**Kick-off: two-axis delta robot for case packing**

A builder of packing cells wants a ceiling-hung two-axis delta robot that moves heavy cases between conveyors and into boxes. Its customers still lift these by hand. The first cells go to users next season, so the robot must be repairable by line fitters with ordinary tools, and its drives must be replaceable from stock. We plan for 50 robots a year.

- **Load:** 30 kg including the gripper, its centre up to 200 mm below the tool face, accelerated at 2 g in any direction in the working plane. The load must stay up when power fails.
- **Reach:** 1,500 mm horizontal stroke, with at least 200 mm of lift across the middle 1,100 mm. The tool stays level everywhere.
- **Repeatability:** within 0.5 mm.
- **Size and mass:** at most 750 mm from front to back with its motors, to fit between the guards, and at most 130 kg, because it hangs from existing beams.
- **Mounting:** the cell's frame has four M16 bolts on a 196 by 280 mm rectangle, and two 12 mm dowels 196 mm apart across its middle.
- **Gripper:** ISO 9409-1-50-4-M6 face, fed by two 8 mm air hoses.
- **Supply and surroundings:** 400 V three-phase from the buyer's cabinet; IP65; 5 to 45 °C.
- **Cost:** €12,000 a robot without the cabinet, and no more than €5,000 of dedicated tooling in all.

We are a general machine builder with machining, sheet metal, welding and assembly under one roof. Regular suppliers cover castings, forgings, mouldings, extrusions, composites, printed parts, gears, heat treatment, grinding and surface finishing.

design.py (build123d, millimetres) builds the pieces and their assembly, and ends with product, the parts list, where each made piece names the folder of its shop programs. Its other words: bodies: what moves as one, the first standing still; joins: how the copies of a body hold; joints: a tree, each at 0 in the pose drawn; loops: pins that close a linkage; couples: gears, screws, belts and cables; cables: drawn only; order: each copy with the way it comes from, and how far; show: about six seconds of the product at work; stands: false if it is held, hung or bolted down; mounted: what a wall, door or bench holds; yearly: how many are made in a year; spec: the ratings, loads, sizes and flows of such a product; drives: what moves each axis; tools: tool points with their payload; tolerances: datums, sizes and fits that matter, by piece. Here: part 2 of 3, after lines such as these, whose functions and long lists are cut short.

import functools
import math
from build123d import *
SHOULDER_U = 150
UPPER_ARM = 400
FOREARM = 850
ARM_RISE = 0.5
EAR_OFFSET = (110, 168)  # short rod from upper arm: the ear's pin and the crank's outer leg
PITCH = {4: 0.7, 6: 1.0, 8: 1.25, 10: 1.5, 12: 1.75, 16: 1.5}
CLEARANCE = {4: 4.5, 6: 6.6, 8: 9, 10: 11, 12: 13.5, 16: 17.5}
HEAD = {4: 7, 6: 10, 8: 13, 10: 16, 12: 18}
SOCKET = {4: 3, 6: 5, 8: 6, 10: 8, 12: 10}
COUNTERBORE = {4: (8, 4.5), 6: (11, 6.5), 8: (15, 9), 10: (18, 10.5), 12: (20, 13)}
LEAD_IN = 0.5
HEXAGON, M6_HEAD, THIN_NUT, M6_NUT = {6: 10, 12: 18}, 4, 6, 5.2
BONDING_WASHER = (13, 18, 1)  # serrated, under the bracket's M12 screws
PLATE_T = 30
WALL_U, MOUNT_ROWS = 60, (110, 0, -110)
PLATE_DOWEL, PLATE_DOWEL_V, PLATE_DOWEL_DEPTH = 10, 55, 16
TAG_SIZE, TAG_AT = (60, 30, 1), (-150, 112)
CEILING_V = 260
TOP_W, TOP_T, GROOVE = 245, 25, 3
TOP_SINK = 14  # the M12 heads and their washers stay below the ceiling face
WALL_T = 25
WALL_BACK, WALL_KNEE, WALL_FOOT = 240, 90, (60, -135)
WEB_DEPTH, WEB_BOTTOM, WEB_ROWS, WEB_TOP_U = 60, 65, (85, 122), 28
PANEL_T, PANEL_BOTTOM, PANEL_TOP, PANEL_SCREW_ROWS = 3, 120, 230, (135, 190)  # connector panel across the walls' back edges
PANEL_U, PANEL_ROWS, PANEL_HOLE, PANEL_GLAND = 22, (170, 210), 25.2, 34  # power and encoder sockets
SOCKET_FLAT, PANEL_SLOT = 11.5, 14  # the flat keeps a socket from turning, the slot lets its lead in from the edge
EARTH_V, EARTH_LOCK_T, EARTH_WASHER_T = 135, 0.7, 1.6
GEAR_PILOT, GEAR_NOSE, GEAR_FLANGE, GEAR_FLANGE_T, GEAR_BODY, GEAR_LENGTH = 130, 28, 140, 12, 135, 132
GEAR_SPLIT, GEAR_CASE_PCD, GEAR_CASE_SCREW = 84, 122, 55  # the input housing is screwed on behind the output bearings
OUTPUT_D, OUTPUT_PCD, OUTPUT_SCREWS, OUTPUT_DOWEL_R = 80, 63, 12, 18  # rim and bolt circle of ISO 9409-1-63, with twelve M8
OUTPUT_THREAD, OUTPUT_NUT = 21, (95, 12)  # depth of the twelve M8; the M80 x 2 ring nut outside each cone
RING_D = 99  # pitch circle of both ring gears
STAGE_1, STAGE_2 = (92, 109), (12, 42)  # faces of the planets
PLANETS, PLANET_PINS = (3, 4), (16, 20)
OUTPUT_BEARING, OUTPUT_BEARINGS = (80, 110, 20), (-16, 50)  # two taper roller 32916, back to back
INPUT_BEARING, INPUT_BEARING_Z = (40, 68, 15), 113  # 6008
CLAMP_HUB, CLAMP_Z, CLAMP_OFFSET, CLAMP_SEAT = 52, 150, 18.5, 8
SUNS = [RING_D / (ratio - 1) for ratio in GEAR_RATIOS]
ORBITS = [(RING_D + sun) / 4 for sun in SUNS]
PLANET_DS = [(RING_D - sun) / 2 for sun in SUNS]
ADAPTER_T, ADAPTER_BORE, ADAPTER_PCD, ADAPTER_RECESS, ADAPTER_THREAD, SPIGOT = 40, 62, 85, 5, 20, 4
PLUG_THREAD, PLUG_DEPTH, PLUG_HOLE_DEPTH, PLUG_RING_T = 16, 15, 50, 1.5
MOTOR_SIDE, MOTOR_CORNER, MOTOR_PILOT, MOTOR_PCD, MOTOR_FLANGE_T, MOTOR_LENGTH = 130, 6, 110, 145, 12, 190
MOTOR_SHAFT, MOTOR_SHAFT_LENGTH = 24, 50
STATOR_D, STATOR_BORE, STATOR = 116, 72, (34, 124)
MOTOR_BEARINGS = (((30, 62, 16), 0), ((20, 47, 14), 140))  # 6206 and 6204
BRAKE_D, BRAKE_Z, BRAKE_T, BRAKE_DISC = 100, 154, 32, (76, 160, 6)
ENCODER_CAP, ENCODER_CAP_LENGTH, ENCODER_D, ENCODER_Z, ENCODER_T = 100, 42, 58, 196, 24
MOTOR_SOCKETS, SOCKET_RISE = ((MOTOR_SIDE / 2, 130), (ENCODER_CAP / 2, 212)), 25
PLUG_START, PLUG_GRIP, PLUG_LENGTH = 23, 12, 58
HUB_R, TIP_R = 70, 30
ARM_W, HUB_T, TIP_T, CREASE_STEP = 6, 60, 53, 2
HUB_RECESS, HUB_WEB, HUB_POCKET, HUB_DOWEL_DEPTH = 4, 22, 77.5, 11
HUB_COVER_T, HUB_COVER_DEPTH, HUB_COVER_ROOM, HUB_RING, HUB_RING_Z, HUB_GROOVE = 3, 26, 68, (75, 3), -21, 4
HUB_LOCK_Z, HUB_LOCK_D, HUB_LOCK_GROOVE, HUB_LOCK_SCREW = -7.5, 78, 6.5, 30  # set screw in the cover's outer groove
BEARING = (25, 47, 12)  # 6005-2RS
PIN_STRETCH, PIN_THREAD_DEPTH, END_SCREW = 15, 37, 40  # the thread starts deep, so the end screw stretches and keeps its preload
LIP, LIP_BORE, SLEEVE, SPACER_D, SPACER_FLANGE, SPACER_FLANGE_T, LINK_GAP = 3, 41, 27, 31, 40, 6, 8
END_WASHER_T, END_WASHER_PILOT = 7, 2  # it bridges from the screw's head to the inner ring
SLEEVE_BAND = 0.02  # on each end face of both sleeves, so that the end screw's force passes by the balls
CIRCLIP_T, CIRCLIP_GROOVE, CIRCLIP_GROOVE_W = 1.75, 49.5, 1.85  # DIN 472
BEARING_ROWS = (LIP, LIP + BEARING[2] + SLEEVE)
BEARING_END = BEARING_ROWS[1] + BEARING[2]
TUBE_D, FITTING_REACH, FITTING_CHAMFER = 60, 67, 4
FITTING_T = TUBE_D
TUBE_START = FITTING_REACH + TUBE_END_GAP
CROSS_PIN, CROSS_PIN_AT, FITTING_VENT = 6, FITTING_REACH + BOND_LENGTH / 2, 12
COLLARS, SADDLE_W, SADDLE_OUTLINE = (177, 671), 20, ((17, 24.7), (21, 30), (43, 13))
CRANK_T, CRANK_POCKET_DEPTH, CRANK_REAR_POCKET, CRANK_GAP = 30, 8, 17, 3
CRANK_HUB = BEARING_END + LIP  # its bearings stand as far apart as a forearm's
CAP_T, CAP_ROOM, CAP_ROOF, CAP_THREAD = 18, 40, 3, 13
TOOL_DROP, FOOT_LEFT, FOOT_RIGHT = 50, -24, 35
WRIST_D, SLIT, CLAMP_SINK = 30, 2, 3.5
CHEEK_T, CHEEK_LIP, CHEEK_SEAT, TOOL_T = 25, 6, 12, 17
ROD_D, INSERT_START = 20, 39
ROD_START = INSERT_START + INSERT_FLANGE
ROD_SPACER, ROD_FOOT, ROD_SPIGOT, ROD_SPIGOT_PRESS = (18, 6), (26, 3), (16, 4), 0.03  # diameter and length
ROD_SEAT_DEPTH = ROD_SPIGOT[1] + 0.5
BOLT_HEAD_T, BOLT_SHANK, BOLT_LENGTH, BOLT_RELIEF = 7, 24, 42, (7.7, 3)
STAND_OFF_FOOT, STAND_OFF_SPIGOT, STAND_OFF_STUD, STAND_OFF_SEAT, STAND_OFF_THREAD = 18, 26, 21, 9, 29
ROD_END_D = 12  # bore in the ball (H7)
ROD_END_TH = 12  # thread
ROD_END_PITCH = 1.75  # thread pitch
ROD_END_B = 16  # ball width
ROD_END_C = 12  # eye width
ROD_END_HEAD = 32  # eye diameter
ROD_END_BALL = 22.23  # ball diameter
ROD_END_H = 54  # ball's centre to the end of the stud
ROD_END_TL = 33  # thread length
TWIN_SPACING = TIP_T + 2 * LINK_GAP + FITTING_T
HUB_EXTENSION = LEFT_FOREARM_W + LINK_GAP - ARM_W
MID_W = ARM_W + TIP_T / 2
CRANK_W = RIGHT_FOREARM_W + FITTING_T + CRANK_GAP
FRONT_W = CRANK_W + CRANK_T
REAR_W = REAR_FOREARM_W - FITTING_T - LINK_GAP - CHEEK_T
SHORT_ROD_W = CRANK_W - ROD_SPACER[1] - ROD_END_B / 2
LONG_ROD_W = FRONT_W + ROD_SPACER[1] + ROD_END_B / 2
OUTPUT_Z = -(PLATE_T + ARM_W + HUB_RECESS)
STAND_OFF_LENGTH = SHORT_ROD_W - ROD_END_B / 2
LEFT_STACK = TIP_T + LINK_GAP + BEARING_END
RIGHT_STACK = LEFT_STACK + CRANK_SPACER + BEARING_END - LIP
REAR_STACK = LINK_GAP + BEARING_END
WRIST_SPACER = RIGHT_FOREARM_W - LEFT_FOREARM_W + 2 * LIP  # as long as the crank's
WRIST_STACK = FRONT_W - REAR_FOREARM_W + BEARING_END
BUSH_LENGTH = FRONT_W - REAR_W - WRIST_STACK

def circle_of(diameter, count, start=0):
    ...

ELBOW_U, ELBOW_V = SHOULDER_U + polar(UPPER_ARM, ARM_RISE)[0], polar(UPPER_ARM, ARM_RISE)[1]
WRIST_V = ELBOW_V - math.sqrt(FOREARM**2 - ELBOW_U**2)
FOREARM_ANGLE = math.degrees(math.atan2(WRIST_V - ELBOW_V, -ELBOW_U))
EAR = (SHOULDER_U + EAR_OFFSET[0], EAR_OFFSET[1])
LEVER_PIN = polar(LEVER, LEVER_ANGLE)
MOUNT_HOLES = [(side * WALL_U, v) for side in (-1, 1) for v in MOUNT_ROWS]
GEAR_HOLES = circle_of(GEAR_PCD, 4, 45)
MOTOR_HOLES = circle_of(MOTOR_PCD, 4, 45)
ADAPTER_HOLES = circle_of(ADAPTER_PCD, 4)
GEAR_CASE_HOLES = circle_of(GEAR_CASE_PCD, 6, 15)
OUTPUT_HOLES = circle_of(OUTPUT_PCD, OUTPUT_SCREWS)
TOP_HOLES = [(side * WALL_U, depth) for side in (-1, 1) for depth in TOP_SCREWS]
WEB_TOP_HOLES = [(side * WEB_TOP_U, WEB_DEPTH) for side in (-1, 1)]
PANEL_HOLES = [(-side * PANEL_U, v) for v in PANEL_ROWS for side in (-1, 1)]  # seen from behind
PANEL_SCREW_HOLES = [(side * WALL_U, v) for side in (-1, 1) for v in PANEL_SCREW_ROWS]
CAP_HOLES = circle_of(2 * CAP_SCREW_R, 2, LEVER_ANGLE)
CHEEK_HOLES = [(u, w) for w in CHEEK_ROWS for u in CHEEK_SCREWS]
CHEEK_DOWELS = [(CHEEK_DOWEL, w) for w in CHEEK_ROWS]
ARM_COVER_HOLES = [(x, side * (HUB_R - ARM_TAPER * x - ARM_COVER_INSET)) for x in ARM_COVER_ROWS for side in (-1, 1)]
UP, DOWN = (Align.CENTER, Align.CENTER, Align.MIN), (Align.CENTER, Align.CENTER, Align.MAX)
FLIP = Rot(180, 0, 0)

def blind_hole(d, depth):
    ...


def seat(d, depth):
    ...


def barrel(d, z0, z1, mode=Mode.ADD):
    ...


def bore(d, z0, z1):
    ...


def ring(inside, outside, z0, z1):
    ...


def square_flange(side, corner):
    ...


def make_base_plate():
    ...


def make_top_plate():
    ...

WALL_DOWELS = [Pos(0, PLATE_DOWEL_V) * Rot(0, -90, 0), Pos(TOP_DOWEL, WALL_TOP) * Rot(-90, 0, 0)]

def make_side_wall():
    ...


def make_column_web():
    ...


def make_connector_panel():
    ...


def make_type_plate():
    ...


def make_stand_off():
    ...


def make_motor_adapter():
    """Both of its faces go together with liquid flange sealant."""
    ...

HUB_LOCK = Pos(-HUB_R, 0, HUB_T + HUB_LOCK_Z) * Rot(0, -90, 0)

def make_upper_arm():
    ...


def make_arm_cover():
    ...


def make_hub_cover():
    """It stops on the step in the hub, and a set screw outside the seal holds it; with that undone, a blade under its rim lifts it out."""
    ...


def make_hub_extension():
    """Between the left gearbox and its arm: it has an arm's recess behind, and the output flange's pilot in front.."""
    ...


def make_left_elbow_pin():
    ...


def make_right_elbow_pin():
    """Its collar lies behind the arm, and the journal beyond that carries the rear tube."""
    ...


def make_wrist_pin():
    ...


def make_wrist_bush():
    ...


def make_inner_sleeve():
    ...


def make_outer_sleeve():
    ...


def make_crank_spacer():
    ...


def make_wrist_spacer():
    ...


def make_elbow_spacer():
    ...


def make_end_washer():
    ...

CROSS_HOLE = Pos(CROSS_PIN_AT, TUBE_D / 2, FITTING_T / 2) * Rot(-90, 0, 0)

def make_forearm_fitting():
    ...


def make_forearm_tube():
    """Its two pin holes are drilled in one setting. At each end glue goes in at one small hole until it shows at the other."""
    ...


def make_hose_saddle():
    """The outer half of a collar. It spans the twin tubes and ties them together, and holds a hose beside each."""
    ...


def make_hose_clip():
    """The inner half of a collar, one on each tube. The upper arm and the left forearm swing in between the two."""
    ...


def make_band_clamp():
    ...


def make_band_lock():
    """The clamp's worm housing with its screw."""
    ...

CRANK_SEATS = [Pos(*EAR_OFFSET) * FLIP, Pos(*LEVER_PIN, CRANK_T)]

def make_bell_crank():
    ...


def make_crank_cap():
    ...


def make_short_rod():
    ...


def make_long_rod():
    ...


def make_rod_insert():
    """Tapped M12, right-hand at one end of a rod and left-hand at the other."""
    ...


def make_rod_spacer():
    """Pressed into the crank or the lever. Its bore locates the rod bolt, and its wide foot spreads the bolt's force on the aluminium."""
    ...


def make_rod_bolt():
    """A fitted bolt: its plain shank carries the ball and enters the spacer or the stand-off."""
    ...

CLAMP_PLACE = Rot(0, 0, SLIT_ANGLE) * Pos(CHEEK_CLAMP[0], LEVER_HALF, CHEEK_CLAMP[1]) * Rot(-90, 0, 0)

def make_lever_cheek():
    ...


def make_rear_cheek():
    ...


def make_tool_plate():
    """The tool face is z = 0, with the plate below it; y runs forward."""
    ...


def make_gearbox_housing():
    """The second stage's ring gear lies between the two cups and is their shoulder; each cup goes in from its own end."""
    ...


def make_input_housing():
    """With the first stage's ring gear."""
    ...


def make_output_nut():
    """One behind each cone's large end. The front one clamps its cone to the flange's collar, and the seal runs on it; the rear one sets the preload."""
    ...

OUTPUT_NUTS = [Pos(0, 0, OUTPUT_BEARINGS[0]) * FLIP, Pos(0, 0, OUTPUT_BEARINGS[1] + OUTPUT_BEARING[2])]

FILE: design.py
def make_output_flange():
    front, rear = OUTPUT_BEARINGS[0] + OUTPUT_BEARING[2], OUTPUT_BEARINGS[1]
    end = rear + OUTPUT_BEARING[2] + OUTPUT_NUT[1] + 1
    with BuildPart() as carrier:
        barrel(OUTPUT_D - 0.03, OUTPUT_Z, OUTPUT_Z + 2 * HUB_RECESS)
        chamfer(carrier.edges().group_by(Axis.Z)[0], LEAD_IN)
        barrel(OUTPUT_D, OUTPUT_Z + 2 * HUB_RECESS, end)  # seats of the cones, with M80 x 2 outside each
        barrel(RING_D - 8, front, rear - 1)  # it stops short of the rear cone, which its nut draws up
        bore(SUNS[1] + 0.1, STAGE_2[0], end)
        with PolarLocations(ORBITS[1], PLANETS[1]):
            bore(PLANET_DS[1] + 3, *STAGE_2)
            barrel(PLANET_PINS[1], *STAGE_2)
        with Locations(Pos(0, 0, OUTPUT_Z) * FLIP):
            with Locations(*OUTPUT_HOLES):
                blind_hole(8, OUTPUT_THREAD)
            with Locations((-OUTPUT_DOWEL_R, 0)):
                seat(8, 10)
    return carrier.part


def make_stage_carrier():
    """The first stage's carrier, in one with the second stage's sun."""
    with BuildPart() as carrier:
        barrel(SUNS[1], STAGE_2[0] + 0.2, STAGE_1[0])
        barrel(RING_D - 20, STAGE_1[0] - 8, STAGE_1[0])
        barrel(RING_D - 20, STAGE_1[1], INPUT_BEARING_Z - 1)
        with PolarLocations(ORBITS[0], PLANETS[0]):
            barrel(PLANET_PINS[0], *STAGE_1)
        bore(SUNS[0] + 0.1, STAGE_1[1], INPUT_BEARING_Z)
    return carrier.part


def make_input_planet():
    return ring(PLANET_PINS[0] + 0.06, PLANET_DS[0] - 0.2, STAGE_1[0] + 0.2, STAGE_1[1] - 0.2)


def make_output_planet():
    return ring(PLANET_PINS[1] + 0.06, PLANET_DS[1] - 0.2, STAGE_2[0] + 0.2, STAGE_2[1] - 0.2)


CLAMP_SCREW_PLACE = Pos(CLAMP_OFFSET, CLAMP_SEAT, CLAMP_Z) * Rot(-90, 0, 0)


def make_input_shaft():
    """The first stage's sun, with the slit hub that clamps the motor's shaft."""
    hub = (CLAMP_Z - 12, CLAMP_Z + 12)
    with BuildPart() as shaft:
        barrel(SUNS[0], STAGE_1[0] + 0.5, INPUT_BEARING_Z)
        barrel(INPUT_BEARING[0], INPUT_BEARING_Z, hub[0])
        barrel(INPUT_BEARING[0] + 6, INPUT_BEARING_Z + INPUT_BEARING[2], hub[0])
        barrel(CLAMP_HUB, *hub)
        with Locations((0, 0, hub[1])):
            seat(MOTOR_SHAFT, MOTOR_SHAFT_LENGTH - 8)
            Box(CLAMP_HUB, 2, hub[1] - hub[0], align=(Align.MIN, Align.CENTER, Align.MAX), mode=Mode.SUBTRACT)
        with Locations(CLAMP_SCREW_PLACE):
            Cylinder(7, CLAMP_HUB / 2, align=UP, mode=Mode.SUBTRACT)
            blind_hole(CLEARANCE[8], CLAMP_SEAT)
            blind_hole(8, CLAMP_HUB)
    return shaft.part


def taper_race(outer):
    """Cup or cone of a 32916, the cone with its rollers; the wide face of the cup is z = width."""
    inside, outside, width = OUTPUT_BEARING
    wide, narrow = outside / 2 - 2, outside / 2 - 7
    with BuildPart() as race:
        if outer:
            barrel(outside, 0, width)
            Cone(wide, narrow, width, align=UP, mode=Mode.SUBTRACT)
        else:
            Cone(wide - 0.04, narrow - 0.04, width, align=UP)
            bore(inside, 0, width)
    return race.part


def make_output_seal():
    with BuildPart() as seal:
        barrel(OUTPUT_BEARING[1], -GEAR_NOSE, 10 - GEAR_NOSE)
        bore(OUTPUT_NUT[0] + 0.06, -GEAR_NOSE, 10 - GEAR_NOSE)
        with BuildSketch(Plane.XY.offset(10 - GEAR_NOSE)):
            Circle(OUTPUT_BEARING[1] / 2 - 2)
            Circle(OUTPUT_NUT[0] / 2 + 2, mode=Mode.SUBTRACT)
        extrude(amount=-7, mode=Mode.SUBTRACT)
    return seal.part


def inner_ring(inside, outside, width):
    with BuildPart() as race:
        add(ring(inside, inside + 0.32 * (outside - inside), 0, width))
        with Locations((0, 0, width / 2)):  # the deep groove, which also locates the outer ring along the axis
            Torus((inside + outside) / 4, 0.15 * (outside - inside) + 0.1, mode=Mode.SUBTRACT)
    return race.part


def outer_ring(inside, outside, width):
    with BuildPart() as race:
        add(ring(inside + 0.32 * (outside - inside) + 0.1, outside, 0, width))
        with Locations((0, 0, width / 2)):
            Torus((inside + outside) / 4, 0.15 * (outside - inside))
    return race.part


# Bought: servo motor


def motor_section():
    with BuildSketch() as section:
        Rectangle(MOTOR_SIDE, MOTOR_SIDE)
        with Locations(*MOTOR_HOLES):  # flutes for the flange screws
            Circle(9, mode=Mode.SUBTRACT)
        with Locations(*[Rot(0, 0, 45 + 90 * k) * Pos(MOTOR_PCD / 2, 0) for k in range(4)]):
            Rectangle(MOTOR_SIDE / 4, MOTOR_SIDE / 2, align=(Align.MIN, Align.CENTER), mode=Mode.SUBTRACT)
    return section.sketch


def make_motor_housing():
    (front, front_z), (rear, rear_z) = MOTOR_BEARINGS
    with BuildPart() as housing:
        barrel(MOTOR_PILOT - 0.03, -SPIGOT, 0)
        chamfer(housing.edges().group_by(Axis.Z)[0], LEAD_IN)
        extrude(square_flange(MOTOR_SIDE, MOTOR_CORNER), MOTOR_FLANGE_T)
        extrude(motor_section(), MOTOR_LENGTH)
        bore(front[0] + 1, -SPIGOT, front_z)
        bore(front[1], front_z, front_z + front[2])
        bore(STATOR_D, front_z + front[2], rear_z)
        bore(rear[1], rear_z, BRAKE_Z)
        bore(STATOR_D, BRAKE_Z, MOTOR_LENGTH)
        with Locations(*[(x, y, MOTOR_FLANGE_T) for x, y in MOTOR_HOLES]):
            blind_hole(CLEARANCE[8], MOTOR_FLANGE_T)
    return housing.part


def make_motor_stator():
    with BuildPart() as stator:
        barrel(STATOR_D - 10, STATOR[0] - 14, STATOR[1] + 14)  # end windings
        bore(STATOR_BORE + 6, STATOR[0] - 14, STATOR[1] + 14)
        fillet(stator.edges().filter_by(GeomType.CIRCLE), 5)
        barrel(STATOR_D, *STATOR)
        bore(STATOR_BORE, *STATOR)
    return stator.part


def make_motor_rotor():
    (front, front_z), (rear, rear_z) = MOTOR_BEARINGS
    with BuildPart() as rotor:
        barrel(MOTOR_SHAFT, -MOTOR_SHAFT_LENGTH, -SPIGOT)
        chamfer(rotor.edges().group_by(Axis.Z)[0], 1)
        barrel(front[0], -SPIGOT, front_z + front[2])
        barrel(front[0] + 6, front_z + front[2], rear_z - 4)
        barrel(STATOR_BORE - 1.6, *STATOR)  # magnets
        barrel(rear[0] + 6, rear_z - 4, rear_z)
        barrel(rear[0], rear_z, MOTOR_LENGTH)
        barrel(10, MOTOR_LENGTH, ENCODER_Z + ENCODER_T - 10)
    return rotor.part


def make_motor_brake():
    """Springs press the armature on the disc until the 24 V coil draws it off."""
    disc, z, thickness = BRAKE_DISC
    with BuildPart() as brake:
        barrel(BRAKE_D, BRAKE_Z, BRAKE_Z + BRAKE_T)
        bore(MOTOR_BEARINGS[1][0][0] + 14, BRAKE_Z, BRAKE_Z + BRAKE_T)
        bore(disc + 4, z - 0.2, z + thickness + 0.2)
    return brake.part


def make_brake_disc():
    disc, z, thickness = BRAKE_DISC
    return ring(MOTOR_BEARINGS[1][0][0], disc, z, z + thickness)


def make_encoder_cover():
    end = MOTOR_LENGTH + ENCODER_CAP_LENGTH
    with BuildPart() as cover:
        extrude(Pos(0, 0, ENCODER_Z) * square_flange(ENCODER_CAP, 25), end - ENCODER_Z)
        chamfer(cover.edges().group_by(Axis.Z)[-1], 3)
        extrude(Pos(0, 0, MOTOR_LENGTH) * motor_section(), ENCODER_Z - MOTOR_LENGTH)
        bore(ENCODER_CAP - 10, ENCODER_Z, end - 4)
        bore(14, MOTOR_LENGTH, ENCODER_Z)
    return cover.part


def make_encoder():
    end = ENCODER_Z + ENCODER_T
    with BuildPart() as encoder:
        barrel(ENCODER_D, ENCODER_Z, end)
        bore(ENCODER_D - 6, ENCODER_Z + 6, end)
        bore(11, ENCODER_Z, end)
    return encoder.part


def make_code_disc():
    return ring(10, ENCODER_D - 12, ENCODER_Z + ENCODER_T - 13, ENCODER_Z + ENCODER_T - 11)


def make_encoder_board():
    end = ENCODER_Z + ENCODER_T
    with BuildPart() as board:
        barrel(ENCODER_D, end, end + 1.6)
        with Locations((0, 17, end)):  # read head
            Box(12, 10, 9, align=DOWN)
        with Locations((0, 0, end + 1.6)):  # turn counter
            Box(14, 14, 2, align=UP)
        with Locations((0, 21, end + 1.6)):  # header
            Box(18, 6, 4, align=UP)
    return board.part


def make_motor_socket():
    """Angled M23 socket that swivels on its foot."""
    with BuildPart() as socket:
        Box(26, 26, 4, align=UP)
        barrel(24, 0, SOCKET_RISE + 13)
        fillet(socket.edges().group_by(Axis.Z)[-1], 6)
        with Locations(Pos(0, 0, SOCKET_RISE) * Rot(0, 90, 0)):
            barrel(23, 0, PLUG_START + PLUG_GRIP)  # M23 x 1
    return socket.part


def make_cable_plug():
    with BuildPart() as plug:
        barrel(28, 0, 22)  # coupling ring
        chamfer(plug.edges().filter_by(GeomType.CIRCLE), 1)
        barrel(25, 22, PLUG_LENGTH - 12)
        with BuildSketch(Plane.XY.offset(PLUG_LENGTH - 12)):
            RegularPolygon(11, 6, major_radius=False)
        extrude(amount=12)
        bore(23, 0, PLUG_GRIP)  # M23 x 1
    return plug.part


def make_panel_socket():
    with BuildPart() as socket:
        with BuildSketch():
            RegularPolygon(15, 6, major_radius=False, rotation=30)
        extrude(amount=4)
        barrel(23, 4, 24)  # M23 x 1
        barrel(25, -12, 0)  # M25 x 1.5
        with Locations((0, SOCKET_FLAT, 0)):
            Box(25, 25, 12, align=(Align.CENTER, Align.MIN, Align.MAX), mode=Mode.SUBTRACT)
        barrel(21, -PANEL_GLAND, -12)  # cable gland
        bore(19, 10, 24)
        with Locations((0, 0, 10)):
            with PolarLocations(5.5, 6):
                Cylinder(1, 10, align=UP)
            with Locations((0, 9.5)):  # key
                Box(2, 2, 14, align=UP)
    return socket.part


# Bought: standard parts


@functools.cache
def make_cap_screw(size, length):
    with BuildPart() as screw:
        barrel(size, -length, 0)
        chamfer(screw.edges().group_by(Axis.Z)[0], min(0.6, 0.12 * size))
        barrel(HEAD[size], 0, size)
        chamfer(screw.edges().group_by(Axis.Z)[-1], 0.08 * size)
        with BuildSketch(Plane.XY.offset(size)):
            RegularPolygon(SOCKET[size] / 2, 6, major_radius=False)
        extrude(amount=-0.55 * size, mode=Mode.SUBTRACT)
    return screw.part


def make_set_screw(size, length):
    with BuildPart() as screw:
        barrel(size, -length, 0)
        chamfer(screw.edges().filter_by(GeomType.CIRCLE), 0.1 * size)
        with BuildSketch():
            RegularPolygon(size / 4, 6, major_radius=False)
        extrude(amount=-0.55 * size, mode=Mode.SUBTRACT)
    return screw.part


def make_button_screw(length):
    with BuildPart() as screw:
        with BuildSketch(Plane.XZ):
            with BuildLine():
                Polyline((1.55, 2.2), (0, 2.2), (0, -length), (1.55, -length), (2, 0.5 - length), (2, 0), (3.8, 0), (3.8, 0.35))
                RadiusArc((3.8, 0.35), (1.55, 2.2), -4.2)
            make_face()
        revolve(axis=Axis.Z)
        with BuildSketch(Plane.XY.offset(2.2)):
            RegularPolygon(1.25, 6, major_radius=False)
        extrude(amount=-1.3, mode=Mode.SUBTRACT)
    return screw.part


def hexagon(flats, height):
    with BuildPart() as head:
        barrel(1.16 * flats, 0, height)
        chamfer(head.edges().filter_by(GeomType.CIRCLE), min(0.07 * flats, 0.3 * height))
        with BuildSketch():
            RegularPolygon(flats / 2, 6, major_radius=False)
        extrude(amount=height, mode=Mode.INTERSECT)
    return head.part


def make_earth_stud(length):
    with BuildPart() as bolt:
        barrel(6, -length, 0)
        chamfer(bolt.edges().group_by(Axis.Z)[0], 0.6)
        add(hexagon(HEXAGON[6], M6_HEAD))
    return bolt.part


def make_nut(size, flats, height):
    with BuildPart() as nut:
        add(hexagon(flats, height))
        bore(size, 0, height)
    return nut.part


def make_locking_nut():
    with BuildPart() as nut:
        add(hexagon(HEXAGON[12], 10.8))
        with Locations((0, 0, 10.8)):
            Cone(8.45, 7.2, 3.6, align=UP)
        bore(12, 0, 14.4)
    return nut.part


def make_dowel(d, length):
    with BuildPart() as dowel:
        barrel(d, 0, length)
        chamfer(dowel.edges().filter_by(GeomType.CIRCLE), d / 10)
    return dowel.part


def make_o_ring():
    with BuildPart() as seal:
        Torus(sum(HUB_RING) / 2, HUB_RING[1] / 2)
    return seal.part


def make_screw_plug():
    with BuildPart() as plug:
        barrel(PLUG_THREAD, -12, -2.25)
        chamfer(plug.edges().group_by(Axis.Z)[0], 1)
        barrel(PLUG_THREAD - 2.4, -2.25, 0)
        barrel(21, 0, 3)
        chamfer(plug.edges().group_by(Axis.Z)[-1], 0.5)
        with BuildSketch(Plane.XY.offset(3)):
            RegularPolygon(4, 6, major_radius=False)
        extrude(amount=-7.5, mode=Mode.SUBTRACT)
    return plug.part


def make_circlip():
    outer = CIRCLIP_GROOVE / 2
    with BuildPart() as clip:
        with BuildSketch():
            Circle(outer)
            with Locations((0, -0.9)):
                Circle(outer - 3.5, mode=Mode.SUBTRACT)
            with Locations((0, -outer)):
                Rectangle(18, 12.8)
            Circle(outer, mode=Mode.INTERSECT)
            Rectangle(7.3, 2 * outer, align=(Align.CENTER, Align.MAX), mode=Mode.SUBTRACT)
            with Locations((-6.2, -20.6), (6.2, -20.6)):  # for the pliers
                Circle(1.25, mode=Mode.SUBTRACT)
        extrude(amount=CIRCLIP_T)
    return clip.part


def make_rod_end_body():
    with BuildPart() as body:
        with Locations(Location((0, 0, 0), (90, 0, 0))):
            Cylinder(ROD_END_HEAD / 2, ROD_END_C)
        fillet(body.edges().filter_by(GeomType.CIRCLE), ROD_END_C * 0.15)
        with BuildSketch(Plane.XZ):  # half of the neck and stud, turned about z
            with BuildLine():
                Polyline((0, -ROD_END_BALL / 4 - ROD_END_HEAD / 4), (ROD_END_TH * 0.58, -ROD_END_BALL / 4 - ROD_END_HEAD / 4), (ROD_END_TH * 0.56, -ROD_END_HEAD / 2 - ROD_END_PITCH), (ROD_END_TH / 2, ROD_END_TL - ROD_END_H), (ROD_END_TH / 2, ROD_END_PITCH - ROD_END_H), (ROD_END_TH / 2 - ROD_END_PITCH * 0.7, -ROD_END_H), (0, -ROD_END_H), close=True)
            make_face()
        revolve(axis=Axis.Z)
        with Locations(Location((0, ROD_END_C / 2, 0), (90, 0, 0)), Location((0, -ROD_END_C / 2, 0), (90, 0, 0))):
            Cylinder(ROD_END_BALL * 0.35 + ROD_END_HEAD * 0.15, ROD_END_C * 0.1, mode=Mode.SUBTRACT)  # the race lies a little below the eye's faces
        Sphere(ROD_END_BALL / 2 + 0.03, mode=Mode.SUBTRACT)
    return body.part


def make_rod_end_ball():
    with BuildPart() as ball:
        Sphere(ROD_END_BALL / 2)
        Box(ROD_END_BALL, ROD_END_B, ROD_END_BALL, mode=Mode.INTERSECT)
        with Locations(Location((0, 0, 0), (90, 0, 0))):
            Cylinder(ROD_END_D / 2, ROD_END_B, mode=Mode.SUBTRACT)
    return ball.part


# Places. In each pair the left comes first; the forearms run left, right front, right rear.

WORK = Pos(0, 0, TOOL_DROP - WRIST_V) * Rot(90, 0, 0)  # the tool face is z = 0
TOP = WORK * Pos(0, CEILING_V - TOP_T, -PLATE_T) * Rot(-90, 0, 0)
WALLS = [WORK * Pos(side * WALL_U, 0, -PLATE_T) * Rot(0, 90, 0) for side in (-1, 1)]
PANEL = WORK * Pos(0, 0, -PLATE_T - WALL_BACK) * Rot(0, 180, 0)
PANEL_SOCKETS = [PANEL * Pos(x, v, PANEL_T) for x, v in PANEL_HOLES]
EARTH = PANEL * Pos(0, EARTH_V, PANEL_T)
POST = WORK * Pos(*EAR)
GEARBOXES = [WORK * Pos(side * SHOULDER_U, 0, -PLATE_T) * Rot(0, 180, 0) for side in (-1, 1)]
ADAPTERS = [place * Pos(0, 0, GEAR_LENGTH) for place in GEARBOXES]
ACCESS_HOLES = [place * Pos(CLAMP_OFFSET, MOTOR_SIDE / 2, CLAMP_Z) * Rot(-90, 0, 0) for place in GEARBOXES]
MOTORS = [place * Pos(0, 0, ADAPTER_T) for place in ADAPTERS]
SOCKETS = [motor * Pos(0, v, z) * Rot(-90, 0, turn) for v, z in MOTOR_SOCKETS for motor, turn in zip(MOTORS, (180, 0))]
PLUGS = [socket * Pos(PLUG_START, 0, SOCKET_RISE) * Rot(0, 90, 0) for socket in SOCKETS]
SHOULDERS = [WORK * Pos(side * SHOULDER_U, 0, ARM_W) * Rot(0, 0, angle) for side, angle in ((-1, 180 - ARM_RISE), (1, ARM_RISE))]
ARMS = [SHOULDERS[0] * Pos(0, 0, HUB_EXTENSION), SHOULDERS[1]]
OUTPUTS = [shoulder * Pos(0, 0, -ARM_W - PLATE_T) * Rot(0, 180, 0) for shoulder in SHOULDERS]
INPUT_PLANETS = [place * Pos(*point) for place in GEARBOXES for point in circle_of(2 * ORBITS[0], PLANETS[0])]
OUTPUT_PLANETS = [place * Pos(*point) for place in OUTPUTS for point in circle_of(2 * ORBITS[1], PLANETS[1])]
TAPER_ROWS = [Pos(0, 0, OUTPUT_BEARINGS[0]), Pos(0, 0, OUTPUT_BEARINGS[1] + OUTPUT_BEARING[2]) * FLIP]
ELBOW_PINS = [WORK * Pos(-ELBOW_U, ELBOW_V, ARM_W + HUB_EXTENSION + TIP_T) * Rot(0, 0, 180 - FOREARM_ANGLE) * FLIP,
              WORK * Pos(ELBOW_U, ELBOW_V, ARM_W) * Rot(0, 0, FOREARM_ANGLE)]
FOREARMS = [pin * Pos(0, 0, TIP_T + LINK_GAP) for pin in ELBOW_PINS] + [ELBOW_PINS[1] * Pos(0, 0, -LINK_GAP) * FLIP]
FITTINGS = [forearm * end for forearm in FOREARMS for end in (Pos(0, 0, 0), Pos(FOREARM, 0, 0) * Rot(0, 0, 180))]
TUBES = [forearm * Pos(0, 0, FITTING_T / 2) * Rot(0, 90, 0) for forearm in FOREARMS]
BANDS = [tube * Pos(0, 0, along) * Rot(0, 0, 90) for tube in TUBES[1:] for along in COLLARS]
SADDLES = [band * Pos(0, -TWIN_SPACING / 2) for band in BANDS[:2]]
CLIPS = [band * Pos(0, -behind) * Rot(0, 0, 180) for behind in (0, TWIN_SPACING) for band in BANDS[:2]]
CRANK = WORK * Pos(ELBOW_U, ELBOW_V, CRANK_W)
EYES = FITTINGS + [CRANK]  # each holds two bearings, with two sleeves between them
BEARINGS = [eye * Pos(0, 0, z) for eye in EYES for z in BEARING_ROWS]
END_WASHERS = [ELBOW_PINS[0] * Pos(0, 0, LEFT_STACK), ELBOW_PINS[1] * Pos(0, 0, RIGHT_STACK), ELBOW_PINS[1] * FLIP * Pos(0, 0, REAR_STACK)]
WRIST_PIN = WORK * Pos(0, WRIST_V, FRONT_W) * FLIP
CHEEKS = [WORK * Pos(0, WRIST_V, w) for w in (FRONT_W - CHEEK_T, REAR_W)]
TOOL = WORK * Pos(0, WRIST_V - TOOL_DROP, MID_W) * Rot(90, 0, 0)
# The rods' pivots: ear, crank's outer leg, crank's inner leg, carrier's lever. Each z points to the head of its bolt.
ROD_PIVOTS = [WORK * Pos(*EAR, SHORT_ROD_W),
              WORK * Pos(ELBOW_U + EAR_OFFSET[0], ELBOW_V + EAR_OFFSET[1], SHORT_ROD_W) * FLIP,
              WORK * Pos(ELBOW_U + LEVER_PIN[0], ELBOW_V + LEVER_PIN[1], LONG_ROD_W),
              WORK * Pos(LEVER_PIN[0], WRIST_V + LEVER_PIN[1], LONG_ROD_W)]
RODS = [ROD_PIVOTS[0] * Rot(0, 0, ARM_RISE), ROD_PIVOTS[2] * Rot(0, 0, FOREARM_ANGLE)]
STUD_ALONG_ROD = Plane(origin=(0, 0, 0), x_dir=(0, -1, 0), z_dir=(-1, 0, 0)).location
RIGHT_HAND_ENDS = [rod * STUD_ALONG_ROD for rod in RODS]
LEFT_HAND_ENDS = [rod * Pos(length, 0, 0) * Rot(0, 0, 180) * STUD_ALONG_ROD for rod, length in zip(RODS, (UPPER_ARM, FOREARM))]
INSERT_FACE = Pos(0, 0, -INSERT_START)
TOP_SEATS = [TOP * Pos(u, depth, TOP_T - TOP_SINK) for u, depth in TOP_HOLES]
PLATE_SEATS = [WORK * Pos(u, v, -COUNTERBORE[12][1]) for u, v in MOUNT_HOLES]


def each(piece, places, shift=Pos(0, 0, 0)):
    return [place * shift * piece for place in places]


def pattern(places, points, z):
    return [place * Pos(x, y, z) for place in places for x, y in points]


if __name__ == "__main__":
    rod_end, rod_insert, thin_nut = make_rod_end_body(), make_rod_insert(), make_nut(12, HEXAGON[12], THIN_NUT)
    assembly = Compound(children=[
        TOP * make_top_plate(),  # Top plate-1
        *each(make_side_wall(), WALLS),  # Side wall
        WORK * Pos(0, 0, -PLATE_T - WEB_DEPTH) * make_column_web(),  # Column web-1
        WORK * make_base_plate(),  # Base plate-1
        *each(make_dowel(PLATE_DOWEL, 28), WALLS, WALL_DOWELS[1] * Pos(0, 0, -14)),  # Top dowel
        *each(ring(*BONDING_WASHER[:2], 0, BONDING_WASHER[2]), TOP_SEATS + PLATE_SEATS),  # Bonding washer
        *each(make_cap_screw(12, 30), TOP_SEATS, Pos(0, 0, BONDING_WASHER[2])),  # Top screw
        *each(make_cap_screw(8, 30), pattern([TOP], WEB_TOP_HOLES, TOP_T - COUNTERBORE[8][1])),  # Web top screw
        *each(make_cap_screw(8, 40), [wall * Pos(WEB_DEPTH, v) * turn for wall, turn in zip(WALLS, (FLIP, Rot(0, 0, 0))) for v in WEB_ROWS], Pos(0, 0, WALL_T / 2)),  # Web side screw
        *each(make_dowel(PLATE_DOWEL, 28), WALLS, WALL_DOWELS[0] * Pos(0, 0, -14)),  # Plate dowel
        *each(make_cap_screw(12, 40), PLATE_SEATS, Pos(0, 0, BONDING_WASHER[2])),  # Plate screw
        WORK * Pos(*TAG_AT, -PLATE_T) * FLIP * make_type_plate(),  # Type plate-1
        POST * make_stand_off(),  # Stand off-1
        POST * Pos(0, 0, -PLATE_T) * FLIP * ring(13, 24, 0, 2.5),  # Stand off washer-1
        POST * Pos(0, 0, -PLATE_T - 2.5) * FLIP * make_locking_nut(),  # Stand off nut-1
        PANEL * make_connector_panel(),  # Connector panel-1
        *each(make_cap_screw(6, 16), pattern([PANEL], PANEL_SCREW_HOLES, PANEL_T)),  # Panel screw
        *each(make_panel_socket(), PANEL_SOCKETS[:2]),  # Power socket
        *each(make_panel_socket(), PANEL_SOCKETS[2:]),  # Encoder socket
        *each(make_nut(25, 30, 3.5), PANEL_SOCKETS, Pos(0, 0, -PANEL_T) * FLIP * Rot(0, 0, 30)),  # Socket nut
        EARTH * Pos(0, 0, -PANEL_T) * FLIP * make_earth_stud(20),  # Earth stud-1
        EARTH * ring(6.4, 11, 0, EARTH_LOCK_T),  # Earth lock washer-1
        EARTH * Pos(0, 0, EARTH_LOCK_T + M6_NUT) * ring(6.4, 12, 0, EARTH_WASHER_T),  # Earth washer-1
        *each(make_nut(6, HEXAGON[6], M6_NUT), [EARTH * Pos(0, 0, EARTH_LOCK_T + k * (M6_NUT + EARTH_WASHER_T)) for k in range(2)]),  # Earth nut
        *each(make_gearbox_housing(), GEARBOXES),  # Gearbox housing
        *each(make_input_housing(), GEARBOXES),  # Input housing
        *each(make_cap_screw(6, GEAR_CASE_SCREW), pattern(GEARBOXES, GEAR_CASE_HOLES, GEAR_LENGTH - COUNTERBORE[6][1])),  # Input housing screw
        *each(make_output_seal(), GEARBOXES),  # Output shaft seal
        *each(taper_race(outer=True), [place * row for place in GEARBOXES for row in TAPER_ROWS]),  # Output bearing cup
        *each(taper_race(outer=False), [place * row for place in GEARBOXES for row in TAPER_ROWS]),  # Output bearing cone
        *each(make_output_flange(), OUTPUTS),  # Output flange
        *each(make_output_nut(), [place * nut for place in OUTPUTS for nut in OUTPUT_NUTS]),  # Output bearing nut
        *each(make_output_planet(), OUTPUT_PLANETS),  # Output planet
        *each(make_stage_carrier(), GEARBOXES),  # Stage carrier
        *each(make_input_planet(), INPUT_PLANETS),  # Input planet
        *each(make_input_shaft(), GEARBOXES),  # Input shaft
        *each(outer_ring(*INPUT_BEARING), GEARBOXES, Pos(0, 0, INPUT_BEARING_Z)),  # Input bearing outer ring
        *each(inner_ring(*INPUT_BEARING), GEARBOXES, Pos(0, 0, INPUT_BEARING_Z)),  # Input bearing inner ring
        *each(make_cap_screw(8, 20), GEARBOXES, CLAMP_SCREW_PLACE),  # Hub clamp screw
        *each(make_cap_screw(10, 40), pattern(GEARBOXES, GEAR_HOLES, GEAR_FLANGE_T)),  # Gearbox screw
        *each(make_motor_adapter(), ADAPTERS),  # Motor adapter
        *each(make_cap_screw(8, 40), pattern(ADAPTERS, ADAPTER_HOLES, ADAPTER_T - ADAPTER_RECESS - COUNTERBORE[8][1])),  # Adapter screw
        *each(ring(16.2, 19.9, 0, PLUG_RING_T), ACCESS_HOLES),  # Access plug seal
        *each(make_screw_plug(), ACCESS_HOLES, Pos(0, 0, PLUG_RING_T)),  # Access plug
        *each(make_motor_housing(), MOTORS),  # Motor housing
        *each(make_motor_stator(), MOTORS),  # Motor stator
        *each(make_motor_rotor(), MOTORS),  # Motor rotor
        *each(outer_ring(*MOTOR_BEARINGS[0][0]), MOTORS, Pos(0, 0, MOTOR_BEARINGS[0][1])),  # Front bearing outer ring
        *each(inner_ring(*MOTOR_BEARINGS[0][0]), MOTORS, Pos(0, 0, MOTOR_BEARINGS[0][1])),  # Front bearing inner ring
        *each(outer_ring(*MOTOR_BEARINGS[1][0]), MOTORS, Pos(0, 0, MOTOR_BEARINGS[1][1])),  # Rear bearing outer ring
        *each(inner_ring(*MOTOR_BEARINGS[1][0]), MOTORS, Pos(0, 0, MOTOR_BEARINGS[1][1])),  # Rear bearing inner ring
        *each(make_motor_brake(), MOTORS),  # Holding brake
        *each(make_brake_disc(), MOTORS),  # Brake disc
        *each(make_encoder_cover(), MOTORS),  # Encoder cover
        *each(make_encoder(), MOTORS),  # Encoder
        *each(make_code_disc(), MOTORS),  # Encoder disc
        *each(make_encoder_board(), MOTORS),  # Encoder board
        *each(make_motor_socket(), SOCKETS),  # Motor socket
        *each(make_cable_plug(), PLUGS[:2]),  # Power plug
        *each(make_cable_plug(), PLUGS[2:]),  # Encoder plug
        *each(make_cap_screw(8, 30), pattern(MOTORS, MOTOR_HOLES, MOTOR_FLANGE_T)),  # Motor screw
        *each(make_upper_arm(), ARMS),  # Upper arm
        *each(make_arm_cover(), ARMS),  # Arm cover
        *each(make_button_screw(12), pattern(ARMS, ARM_COVER_HOLES, 0), FLIP),  # Arm cover screw
        SHOULDERS[0] * make_hub_extension(),  # Hub extension-1
        *each(make_dowel(8, 20), ARMS + SHOULDERS[:1], Pos(OUTPUT_DOWEL_R, 0, HUB_RECESS - 9.5)),  # Hub dowel
        *each(make_cap_screw(8, 100), pattern(ARMS[:1], OUTPUT_HOLES, HUB_WEB)),  # Long hub screw

        *each(make_cap_screw(8, 30), pattern(ARMS[1:], OUTPUT_HOLES, HUB_WEB)),  # Hub screw
        *each(make_hub_cover(), ARMS, Pos(0, 0, HUB_T)),  # Hub cover
        *each(make_o_ring(), ARMS, Pos(0, 0, HUB_T + HUB_RING_Z)),  # Hub cover seal
        *each(make_set_screw(6, HUB_LOCK_SCREW), ARMS, HUB_LOCK * Pos(0, 0, HUB_LOCK_D / 2 + HUB_LOCK_SCREW - HUB_R)),  # Hub cover screw
        ELBOW_PINS[0] * make_left_elbow_pin(),  # Left elbow pin-1
        ELBOW_PINS[1] * make_right_elbow_pin(),  # Right elbow pin-1
        *each(make_elbow_spacer(), ELBOW_PINS, Pos(0, 0, TIP_T)),  # Elbow spacer
        *each(make_end_washer(), END_WASHERS),  # End washer
        *each(make_cap_screw(10, END_SCREW), [place * Pos(0, 0, END_WASHER_T) for place in END_WASHERS] + [WRIST_PIN * Pos(0, 0, WRIST_STACK + BUSH_LENGTH - COUNTERBORE[10][1])]),  # End screw
        *each(make_forearm_tube(), TUBES),  # Forearm tube
        *each(make_forearm_fitting(), FITTINGS),  # Forearm fitting
        *each(make_dowel(CROSS_PIN, TUBE_D), FITTINGS, CROSS_HOLE * FLIP),  # Cross pin
        *each(outer_ring(*BEARING), BEARINGS),  # Pivot bearing outer ring
        *each(inner_ring(*BEARING), BEARINGS),  # Pivot bearing inner ring
        *each(make_outer_sleeve(), EYES, Pos(0, 0, LIP + BEARING[2])),  # Outer sleeve
        *each(make_inner_sleeve(), EYES, Pos(0, 0, LIP + BEARING[2])),  # Inner sleeve
        *each(make_circlip(), FITTINGS, Pos(0, 0, BEARING_END + 0.05) * Rot(0, 0, -90)),  # Circlip
        *each(make_hose_saddle(), SADDLES),  # Hose saddle
        *each(make_hose_clip(), CLIPS),  # Hose clip
        *each(make_band_clamp(), BANDS),  # Band clamp
        *each(make_band_lock(), BANDS),  # Band lock
        ELBOW_PINS[1] * Pos(0, 0, LEFT_STACK) * make_crank_spacer(),  # Crank spacer-1
        CRANK * make_bell_crank(),  # Bell crank-1
        CRANK * Pos(0, 0, CRANK_HUB) * make_crank_cap(),  # Crank cap-1
        *each(make_cap_screw(4, 25), pattern([CRANK], CAP_HOLES, CRANK_HUB + CAP_T - COUNTERBORE[4][1])),  # Cap screw
        WRIST_PIN * make_wrist_pin(),  # Wrist pin-1
        *each(make_wrist_spacer(), [FITTINGS[1], FITTINGS[5]], Pos(0, 0, LIP - WRIST_SPACER)),  # Wrist spacer
        WRIST_PIN * Pos(0, 0, WRIST_STACK) * make_wrist_bush(),  # Wrist bush-1
        CHEEKS[0] * make_lever_cheek(),  # Lever cheek-1
        CHEEKS[1] * make_rear_cheek(),  # Rear cheek-1
        *each(make_cap_screw(6, 30), CHEEKS, CLAMP_PLACE * Pos(0, 0, -CLAMP_SINK)),  # Cheek clamp screw
        TOOL * make_tool_plate(),  # Tool plate-1
        *each(make_cap_screw(6, 20), pattern([TOOL], CHEEK_HOLES, -COUNTERBORE[6][1])),  # Tool plate screw
        *each(make_dowel(6, 16), pattern([TOOL], CHEEK_DOWELS, -CHEEK_SEAT - 8)),  # Cheek dowel
        RIGHT_HAND_ENDS[0] * Pos(0, 0, ROD_START - UPPER_ARM) * make_short_rod(),  # Short rod-1
        RIGHT_HAND_ENDS[1] * Pos(0, 0, ROD_START - FOREARM) * make_long_rod(),  # Long rod-1
        *each(rod_insert, RIGHT_HAND_ENDS, INSERT_FACE),  # Rod insert RH
        *each(rod_insert, LEFT_HAND_ENDS, INSERT_FACE),  # Rod insert LH
        *each(thin_nut, RIGHT_HAND_ENDS, INSERT_FACE),  # Lock nut RH
        *each(thin_nut, LEFT_HAND_ENDS, INSERT_FACE),  # Lock nut LH
        *each(rod_end, RIGHT_HAND_ENDS),  # Rod end RH
        *each(rod_end, LEFT_HAND_ENDS),  # Rod end LH
        *each(make_rod_end_ball(), RIGHT_HAND_ENDS),  # Rod end ball RH
        *each(make_rod_end_ball(), LEFT_HAND_ENDS),  # Rod end ball LH
        *each(make_rod_spacer(), ROD_PIVOTS[1:], Pos(0, 0, -ROD_END_B / 2 - ROD_SPACER[1])),  # Rod spacer
        *each(make_rod_bolt(), ROD_PIVOTS, Pos(0, 0, ROD_END_B / 2)),  # Rod bolt
    ])


def names(piece, *numbers):
    return [f"{piece}-{n}" for n in numbers]


def of_side(side, *pieces, count=1):
    """The copies of one side, 1 left or 2 right, where each side has count of a piece."""
    return [f"{piece}-{(side - 1) * count + k + 1}" for piece in pieces for k in range(count)]


def point(place, x=0, y=0, z=0):
    return [round(value, 3) for value in (place * Pos(x, y, z)).position]


def way(place, sign=1):
    return [round(sign * value, 5) for value in Plane(place).z_dir]


def made(folder, finish, material="aluminium 6061-T6", **more):
    return {"folder": folder, "material": material, "finish": finish, **more}


def part_of(unit, material, finish, grams, **more):
    return {"bought": unit, "material": material, "finish": finish, "grams": grams, **more}


def thread(size, start, end, male=False, pitch=None, **more):
    return {"male": male, "d": size, "pitch": pitch or PITCH[size], "from": list(start), "to": list(end), **more}


def sleeve_length(inside, outside):
    radius = (inside + outside) / 4
    return {"general": "ISO 2768-mK", "datums": [[radius, 0, 0]], "features": [{"at": [radius, 0, z], "place": SLEEVE_BAND} for z in (0, SLEEVE)]}


def hinge(name, on, moves, place, axis=(0, 1, 0), **more):
    return {"name": name, "type": "hinge", "on": on, "moves": moves, "at": point(place), "axis": list(axis), **more}


def put(copies, direction, travel, **more):
    return {"put": [copies] if isinstance(copies, str) else copies, "from": list(direction), "travel": travel, **more}


def reach(u, v):
    """The two shoulder angles that bring the wrist to (u, v)."""
    angles = {}
    for joint, outward in (("A1", -u - SHOULDER_U), ("A2", u - SHOULDER_U)):
        span = math.hypot(outward, v)
        fold = math.acos((UPPER_ARM**2 + span**2 - FOREARM**2) / (2 * UPPER_ARM * span))
        angles[joint] = round(math.degrees(math.atan2(-v, outward) - fold) + ARM_RISE, 1)
    return angles


FRONT, BEHIND, ABOVE, BELOW = (0, -1, 0), (0, 1, 0), (0, 0, 1), (0, 0, -1)
SIDES = ((1, "left"), (2, "right"))
WHITE, PALE, DARK = "#f2f2f2 anodised aluminium", "#c0c8ca anodised aluminium", "#6e706e anodised aluminium"
STAINLESS, PIN_STEEL, STEEL, ALUMINIUM = "stainless steel 303", "stainless steel 420", "alloy steel 42CrMo4", "aluminium 6061-T6"
GEARBOX = "two-stage planetary gearbox size 140, ratio 38.5, flange output on taper roller bearings, 600 N m peak, backlash 1 arcmin"
MOTOR = "AC servo motor 3 kW 400 V, 9.55 N m, 3000 rpm rated, 4500 rpm at most, with 24 V holding brake 14.5 N m and multi-turn absolute encoder"
BAND = "worm-drive band clamp DIN 3017, 50 to 70, 12 wide"
ROD_END = "rod end M12, male, {}-hand, bore 12, 19 kN"
PIVOT_BEARING = "ball bearing 6005-2RS, 25 x 47 x 12, with two contact seals, greased for life"
COUPLING_RING = thread(23, (0, 0, 0), (0, 0, PLUG_GRIP), pitch=1)
STUD = ((0, 0, -ROD_END_H), (0, 0, ROD_END_TL - ROD_END_H))


def rod_thread(place, start, end):
    return thread(10, point(place, z=-start), point(place, z=-end))


def nut_thread(place, **more):
    return thread(OUTPUT_D, point(place), point(place, z=OUTPUT_NUT[1]), pitch=2, **more)


pieces = {
    "Top plate": made("top_plate", WHITE),
    "Side wall": made("side_wall", WHITE),
    "Column web": made("column_web", WHITE),
    "Base plate": made("base_plate", PALE),
    "Type plate": made("type_plate", "stainless steel", "stainless steel 304"),
    "Connector panel": made("connector_panel", "aluminium", "aluminium 5052-H32"),
    "Stand off": made("stand_off", "#55555c zinc steel", STEEL, threads=[rod_thread(Pos(0, 0, STAND_OFF_LENGTH), STAND_OFF_SEAT, STAND_OFF_THREAD)]),
    "Motor adapter": made("motor_adapter", PALE),
    "Upper arm": made("upper_arm", DARK),
    "Arm cover": made("arm_cover", DARK, "aluminium 5052-H32"),
    "Hub cover": made("hub_cover", "#929290 anodised aluminium"),
    "Hub extension": made("hub_extension", DARK),
    "Left elbow pin": made("left_elbow_pin", "stainless steel", PIN_STEEL),
    "Right elbow pin": made("right_elbow_pin", "stainless steel", PIN_STEEL),
    "Elbow spacer": made("elbow_spacer", "stainless steel", STAINLESS),
    "End washer": made("end_washer", "stainless steel", STAINLESS),
    "Forearm fitting": made("forearm_fitting", PALE),
    "Outer sleeve": made("outer_sleeve", "aluminium"),
    "Inner sleeve": made("inner_sleeve", "stainless steel", STAINLESS),
    "Hose saddle": made("hose_saddle", "white plastic", "PA12"),
    "Hose clip": made("hose_clip", "white plastic", "PA12"),
    "Crank spacer": made("crank_spacer", "stainless steel", STAINLESS),
    "Bell crank": made("bell_crank", WHITE, threads=[rod_thread(place, ROD_SEAT_DEPTH, CRANK_T) for place in CRANK_SEATS]),
    "Crank cap": made("crank_cap", WHITE),
    "Wrist pin": made("wrist_pin", "stainless steel", PIN_STEEL),
    "Wrist spacer": made("crank_spacer", "stainless steel", STAINLESS),
    "Wrist bush": made("wrist_bush", "stainless steel", STAINLESS),
    "Lever cheek": made("lever_cheek", WHITE, threads=[rod_thread(Pos(*LEVER_PIN, CHEEK_T), ROD_SEAT_DEPTH, CHEEK_T)]),
    "Rear cheek": made("rear_cheek", WHITE),
    "Tool plate": made("tool_plate", WHITE),
    "Short rod": made("short_rod", "stainless steel", "stainless steel 304"),
    "Long rod": made("long_rod", "stainless steel", "stainless steel 304"),
    "Rod insert RH": made("rod_insert_rh", "stainless steel", STAINLESS),
    "Rod insert LH": made("rod_insert_lh", "stainless steel", STAINLESS),
    "Rod spacer": made("rod_spacer", "zinc steel", STEEL),
    "Rod bolt": made("rod_bolt", "zinc steel", STEEL, threads=[thread(10, (0, 0, -BOLT_SHANK - BOLT_RELIEF[1]), (0, 0, -BOLT_LENGTH), True)]),
    "Gearbox housing": part_of(GEARBOX, STEEL, "ground steel", 5050, threads=[thread(6, (x, y, GEAR_SPLIT), (x, y, GEAR_SPLIT - 16)) for x, y in GEAR_CASE_HOLES]),
    "Input housing": part_of(GEARBOX, STEEL, "ground steel", 3100, threads=[thread(8, (x, y, GEAR_LENGTH), (x, y, GEAR_LENGTH - 17)) for x, y in ADAPTER_HOLES]),
    "Input housing screw": part_of(GEARBOX, STEEL, "zinc steel", 15, threads=[thread(6, (0, 0, 0), (0, 0, -GEAR_CASE_SCREW), True)]),
    "Output shaft seal": part_of(GEARBOX, "rubber NBR", "black rubber", 45),
    "Output bearing nut": part_of(GEARBOX, STEEL, "ground steel", 190, threads=[nut_thread(Pos(0, 0, 0))]),
    "Output bearing cup": part_of(GEARBOX, "bearing steel 100Cr6", "ground steel", 200),
    "Output bearing cone": part_of(GEARBOX, "bearing steel 100Cr6", "ground steel", 350),
    "Output flange": part_of(GEARBOX, STEEL, "ground steel", 4200, threads=[thread(8, (x, y, OUTPUT_Z), (x, y, OUTPUT_Z + OUTPUT_THREAD)) for x, y in OUTPUT_HOLES]
                             + [nut_thread(place, male=True) for place in OUTPUT_NUTS]),
    "Output planet": part_of(GEARBOX, "case-hardening steel 16MnCr5", "blackened steel", 195),
    "Stage carrier": part_of(GEARBOX, "case-hardening steel 16MnCr5", "ground steel", 710),
    "Input planet": part_of(GEARBOX, "case-hardening steel 16MnCr5", "blackened steel", 145),
    "Input shaft": part_of(GEARBOX, STEEL, "ground steel", 550, threads=[thread(8, (CLAMP_OFFSET, -1, CLAMP_Z), (CLAMP_OFFSET, -16, CLAMP_Z))]),
    "Input bearing outer ring": part_of(GEARBOX, "bearing steel 100Cr6", "ground steel", 125),
    "Input bearing inner ring": part_of(GEARBOX, "bearing steel 100Cr6", "ground steel", 65),
    "Motor housing": part_of(MOTOR, ALUMINIUM, "black paint", 2700),
    "Motor stator": part_of(MOTOR, "electrical steel M270-35A", "copper", 4600),
    "Motor rotor": part_of(MOTOR, "steel C45", "ground steel", 3200),
    "Front bearing outer ring": part_of(MOTOR, "bearing steel 100Cr6", "ground steel", 135),
    "Front bearing inner ring": part_of(MOTOR, "bearing steel 100Cr6", "ground steel", 65),
    "Rear bearing outer ring": part_of(MOTOR, "bearing steel 100Cr6", "ground steel", 75),
    "Rear bearing inner ring": part_of(MOTOR, "bearing steel 100Cr6", "ground steel", 35),
    "Holding brake": part_of(MOTOR, "mild steel S235", "zinc steel", 1150),
    "Brake disc": part_of(MOTOR, ALUMINIUM, "#6b4a2f plastic", 70),
    "Encoder cover": part_of(MOTOR, ALUMINIUM, "black paint", 480),
    "Encoder": part_of(MOTOR, ALUMINIUM, "aluminium", 70),
    "Encoder disc": part_of(MOTOR, "stainless steel 304", "chrome", 20),
    "Encoder board": part_of(MOTOR, "FR4", "green plastic", 12),
    "Motor socket": part_of(MOTOR, "zinc", "chrome", 80, threads=[thread(23, (PLUG_START, 0, SOCKET_RISE), (PLUG_START + PLUG_GRIP, 0, SOCKET_RISE), True, 1)]),
    "Power plug": part_of("M23 power plug, 6 poles, keyed, 630 V 28 A, IP67", "zinc", "chrome", 120, threads=[COUPLING_RING]),
    "Encoder plug": part_of("M23 signal plug, 12 poles, keyed, IP67", "zinc", "chrome", 110, threads=[COUPLING_RING]),
    "Power socket": part_of("M23 power panel coupling, 6 poles, keyed, 630 V 28 A, IP67", "zinc", "chrome", 100, threads=[thread(25, (0, 0, 0), (0, 0, -12), True, 1.5)]),
    "Encoder socket": part_of("M23 signal panel coupling, 12 poles, keyed, IP67", "zinc", "chrome", 90, threads=[thread(25, (0, 0, 0), (0, 0, -12), True, 1.5)]),
    "Socket nut": part_of("hex lock nut M25x1.5, 30 across flats, 3.5 high", "brass C360", "chrome", 9, threads=[thread(25, (0, 0, 0), (0, 0, 3.5), pitch=1.5)]),
    "Access plug": part_of("screw plug DIN908 M16x1.5, steel, hexagon socket 8", "mild steel S235", "zinc steel", 22, threads=[thread(16, (0, 0, -2.25), (0, 0, -12), True)]),
    "Access plug seal": part_of("flat sealing ring DIN 7603 16 x 20 x 1.5, aluminium, for M16", "aluminium 1050-H14", "aluminium", 0.4),
    "Forearm tube": part_of(f"roll-wrapped woven carbon fibre tube 60 x 57, cut to {FOREARM - 2 * TUBE_START:g} and drilled", "carbon fibre", "#505052 carbon fibre", 310),
    "Band clamp": part_of(BAND, "stainless steel 304", "#4a4a48 stainless steel", 16, flexible=True),
    "Band lock": part_of(BAND, "stainless steel 304", "stainless steel", 9),
    "Circlip": part_of("bore circlip DIN 472 47 x 1.75, groove 49.5 x 1.85, stainless", "stainless spring steel 301", "#4a4a48 stainless steel", 6.5, flexible=True),
    "Pivot bearing outer ring": part_of(PIVOT_BEARING, "bearing steel 100Cr6", "ground steel", 54),
    "Pivot bearing inner ring": part_of(PIVOT_BEARING, "bearing steel 100Cr6", "ground steel", 26),
    "Rod end RH": part_of(ROD_END.format("right"), "zinc steel", "zinc steel", 59, threads=[thread(12, *STUD, True, hand="right")]),
    "Rod end LH": part_of(ROD_END.format("left"), "zinc steel", "zinc steel", 59, threads=[thread(12, *STUD, True, hand="left")]),
    "Rod end ball RH": part_of(ROD_END.format("right"), "bearing steel", "chrome", 26),
    "Rod end ball LH": part_of(ROD_END.format("left"), "bearing steel", "chrome", 26),
    "Lock nut RH": {"bought": "ISO4035 M12"},
    "Lock nut LH": part_of("thin hexagon nut DIN 439 M12, left-hand", "zinc steel", "zinc steel", 8, threads=[thread(12, (0, 0, 0), (0, 0, THIN_NUT), hand="left")]),
    "Hub cover seal": {"bought": "ORING 75x3", "material": "rubber NBR"},
    "Hub cover screw": {"bought": f"ISO4026 M6x{HUB_LOCK_SCREW}", "finish": "zinc steel"},
    "Stand off washer": {"bought": "ISO7089 M12"},
    "Stand off nut": part_of("nylon-insert nut ISO 7040 M12, class 10", "bolt steel 23MnB4", "zinc steel", 17, threads=[thread(12, (0, 0, 0), (0, 0, 10.8))]),
    "Bonding washer": part_of("serrated safety washer for M12 cap screws, 13 x 18 x 1", "spring steel", "zinc steel", 1),
    "Earth stud": {"bought": "ISO4017 M6x20"},
    "Earth lock washer": part_of("serrated lock washer DIN 6798 A 6.4, 11 x 0.7", "spring steel", "zinc steel", 0.4),
    "Earth washer": {"bought": "ISO7089 M6"},
    "Earth nut": {"bought": "ISO4032 M6"},
    "Plate dowel": {"bought": "ISO2338 10x28"},
    "Top dowel": {"bought": "ISO2338 10x28"},
    "Cross pin": {"bought": f"ISO2338 {CROSS_PIN}x{TUBE_D}", "material": STAINLESS, "finish": "stainless steel"},
    "Hub dowel": {"bought": "ISO2338 8x20"},
    "Cheek dowel": {"bought": "ISO2338 6x16"},
    "Arm cover screw": {"bought": "ISO7380 M4x12"},
    **{name: {"bought": f"ISO4762 {size} class 8.8", "finish": "zinc steel"} for name, size in {
        "Top screw": "M12x30", "Plate screw": "M12x40", "Gearbox screw": "M10x40", "End screw": f"M10x{END_SCREW}",
        "Web side screw": "M8x40", "Adapter screw": "M8x40", "Web top screw": "M8x30", "Motor screw": "M8x30", "Hub screw": "M8x30", "Long hub screw": "M8x100",
        "Hub clamp screw": "M8x20", "Cheek clamp screw": "M6x30", "Tool plate screw": "M6x20", "Panel screw": "M6x16", "Cap screw": "M4x25"}.items()},
}


def inner_parts(*eyes):
    """What stands still on the pin, in each of these eyes."""
    return [copy for n in eyes for copy in of_side(n, "Inner sleeve") + of_side(n, "Pivot bearing inner ring", count=2)]


def forearm_parts(n):
    return of_side(n, "Forearm tube") + of_side(n, "Forearm fitting", "Cross pin", "Outer sleeve", "Circlip", count=2) + of_side(n, "Pivot bearing outer ring", count=4)


HUB_SCREWS = [of_side(1, piece, count=OUTPUT_SCREWS) for piece in ("Long hub screw", "Hub screw")]
bodies, joints, joins, couples, drives = {"frame": ["Top plate-1", "Rod end ball RH-1"]}, [], [], [], []
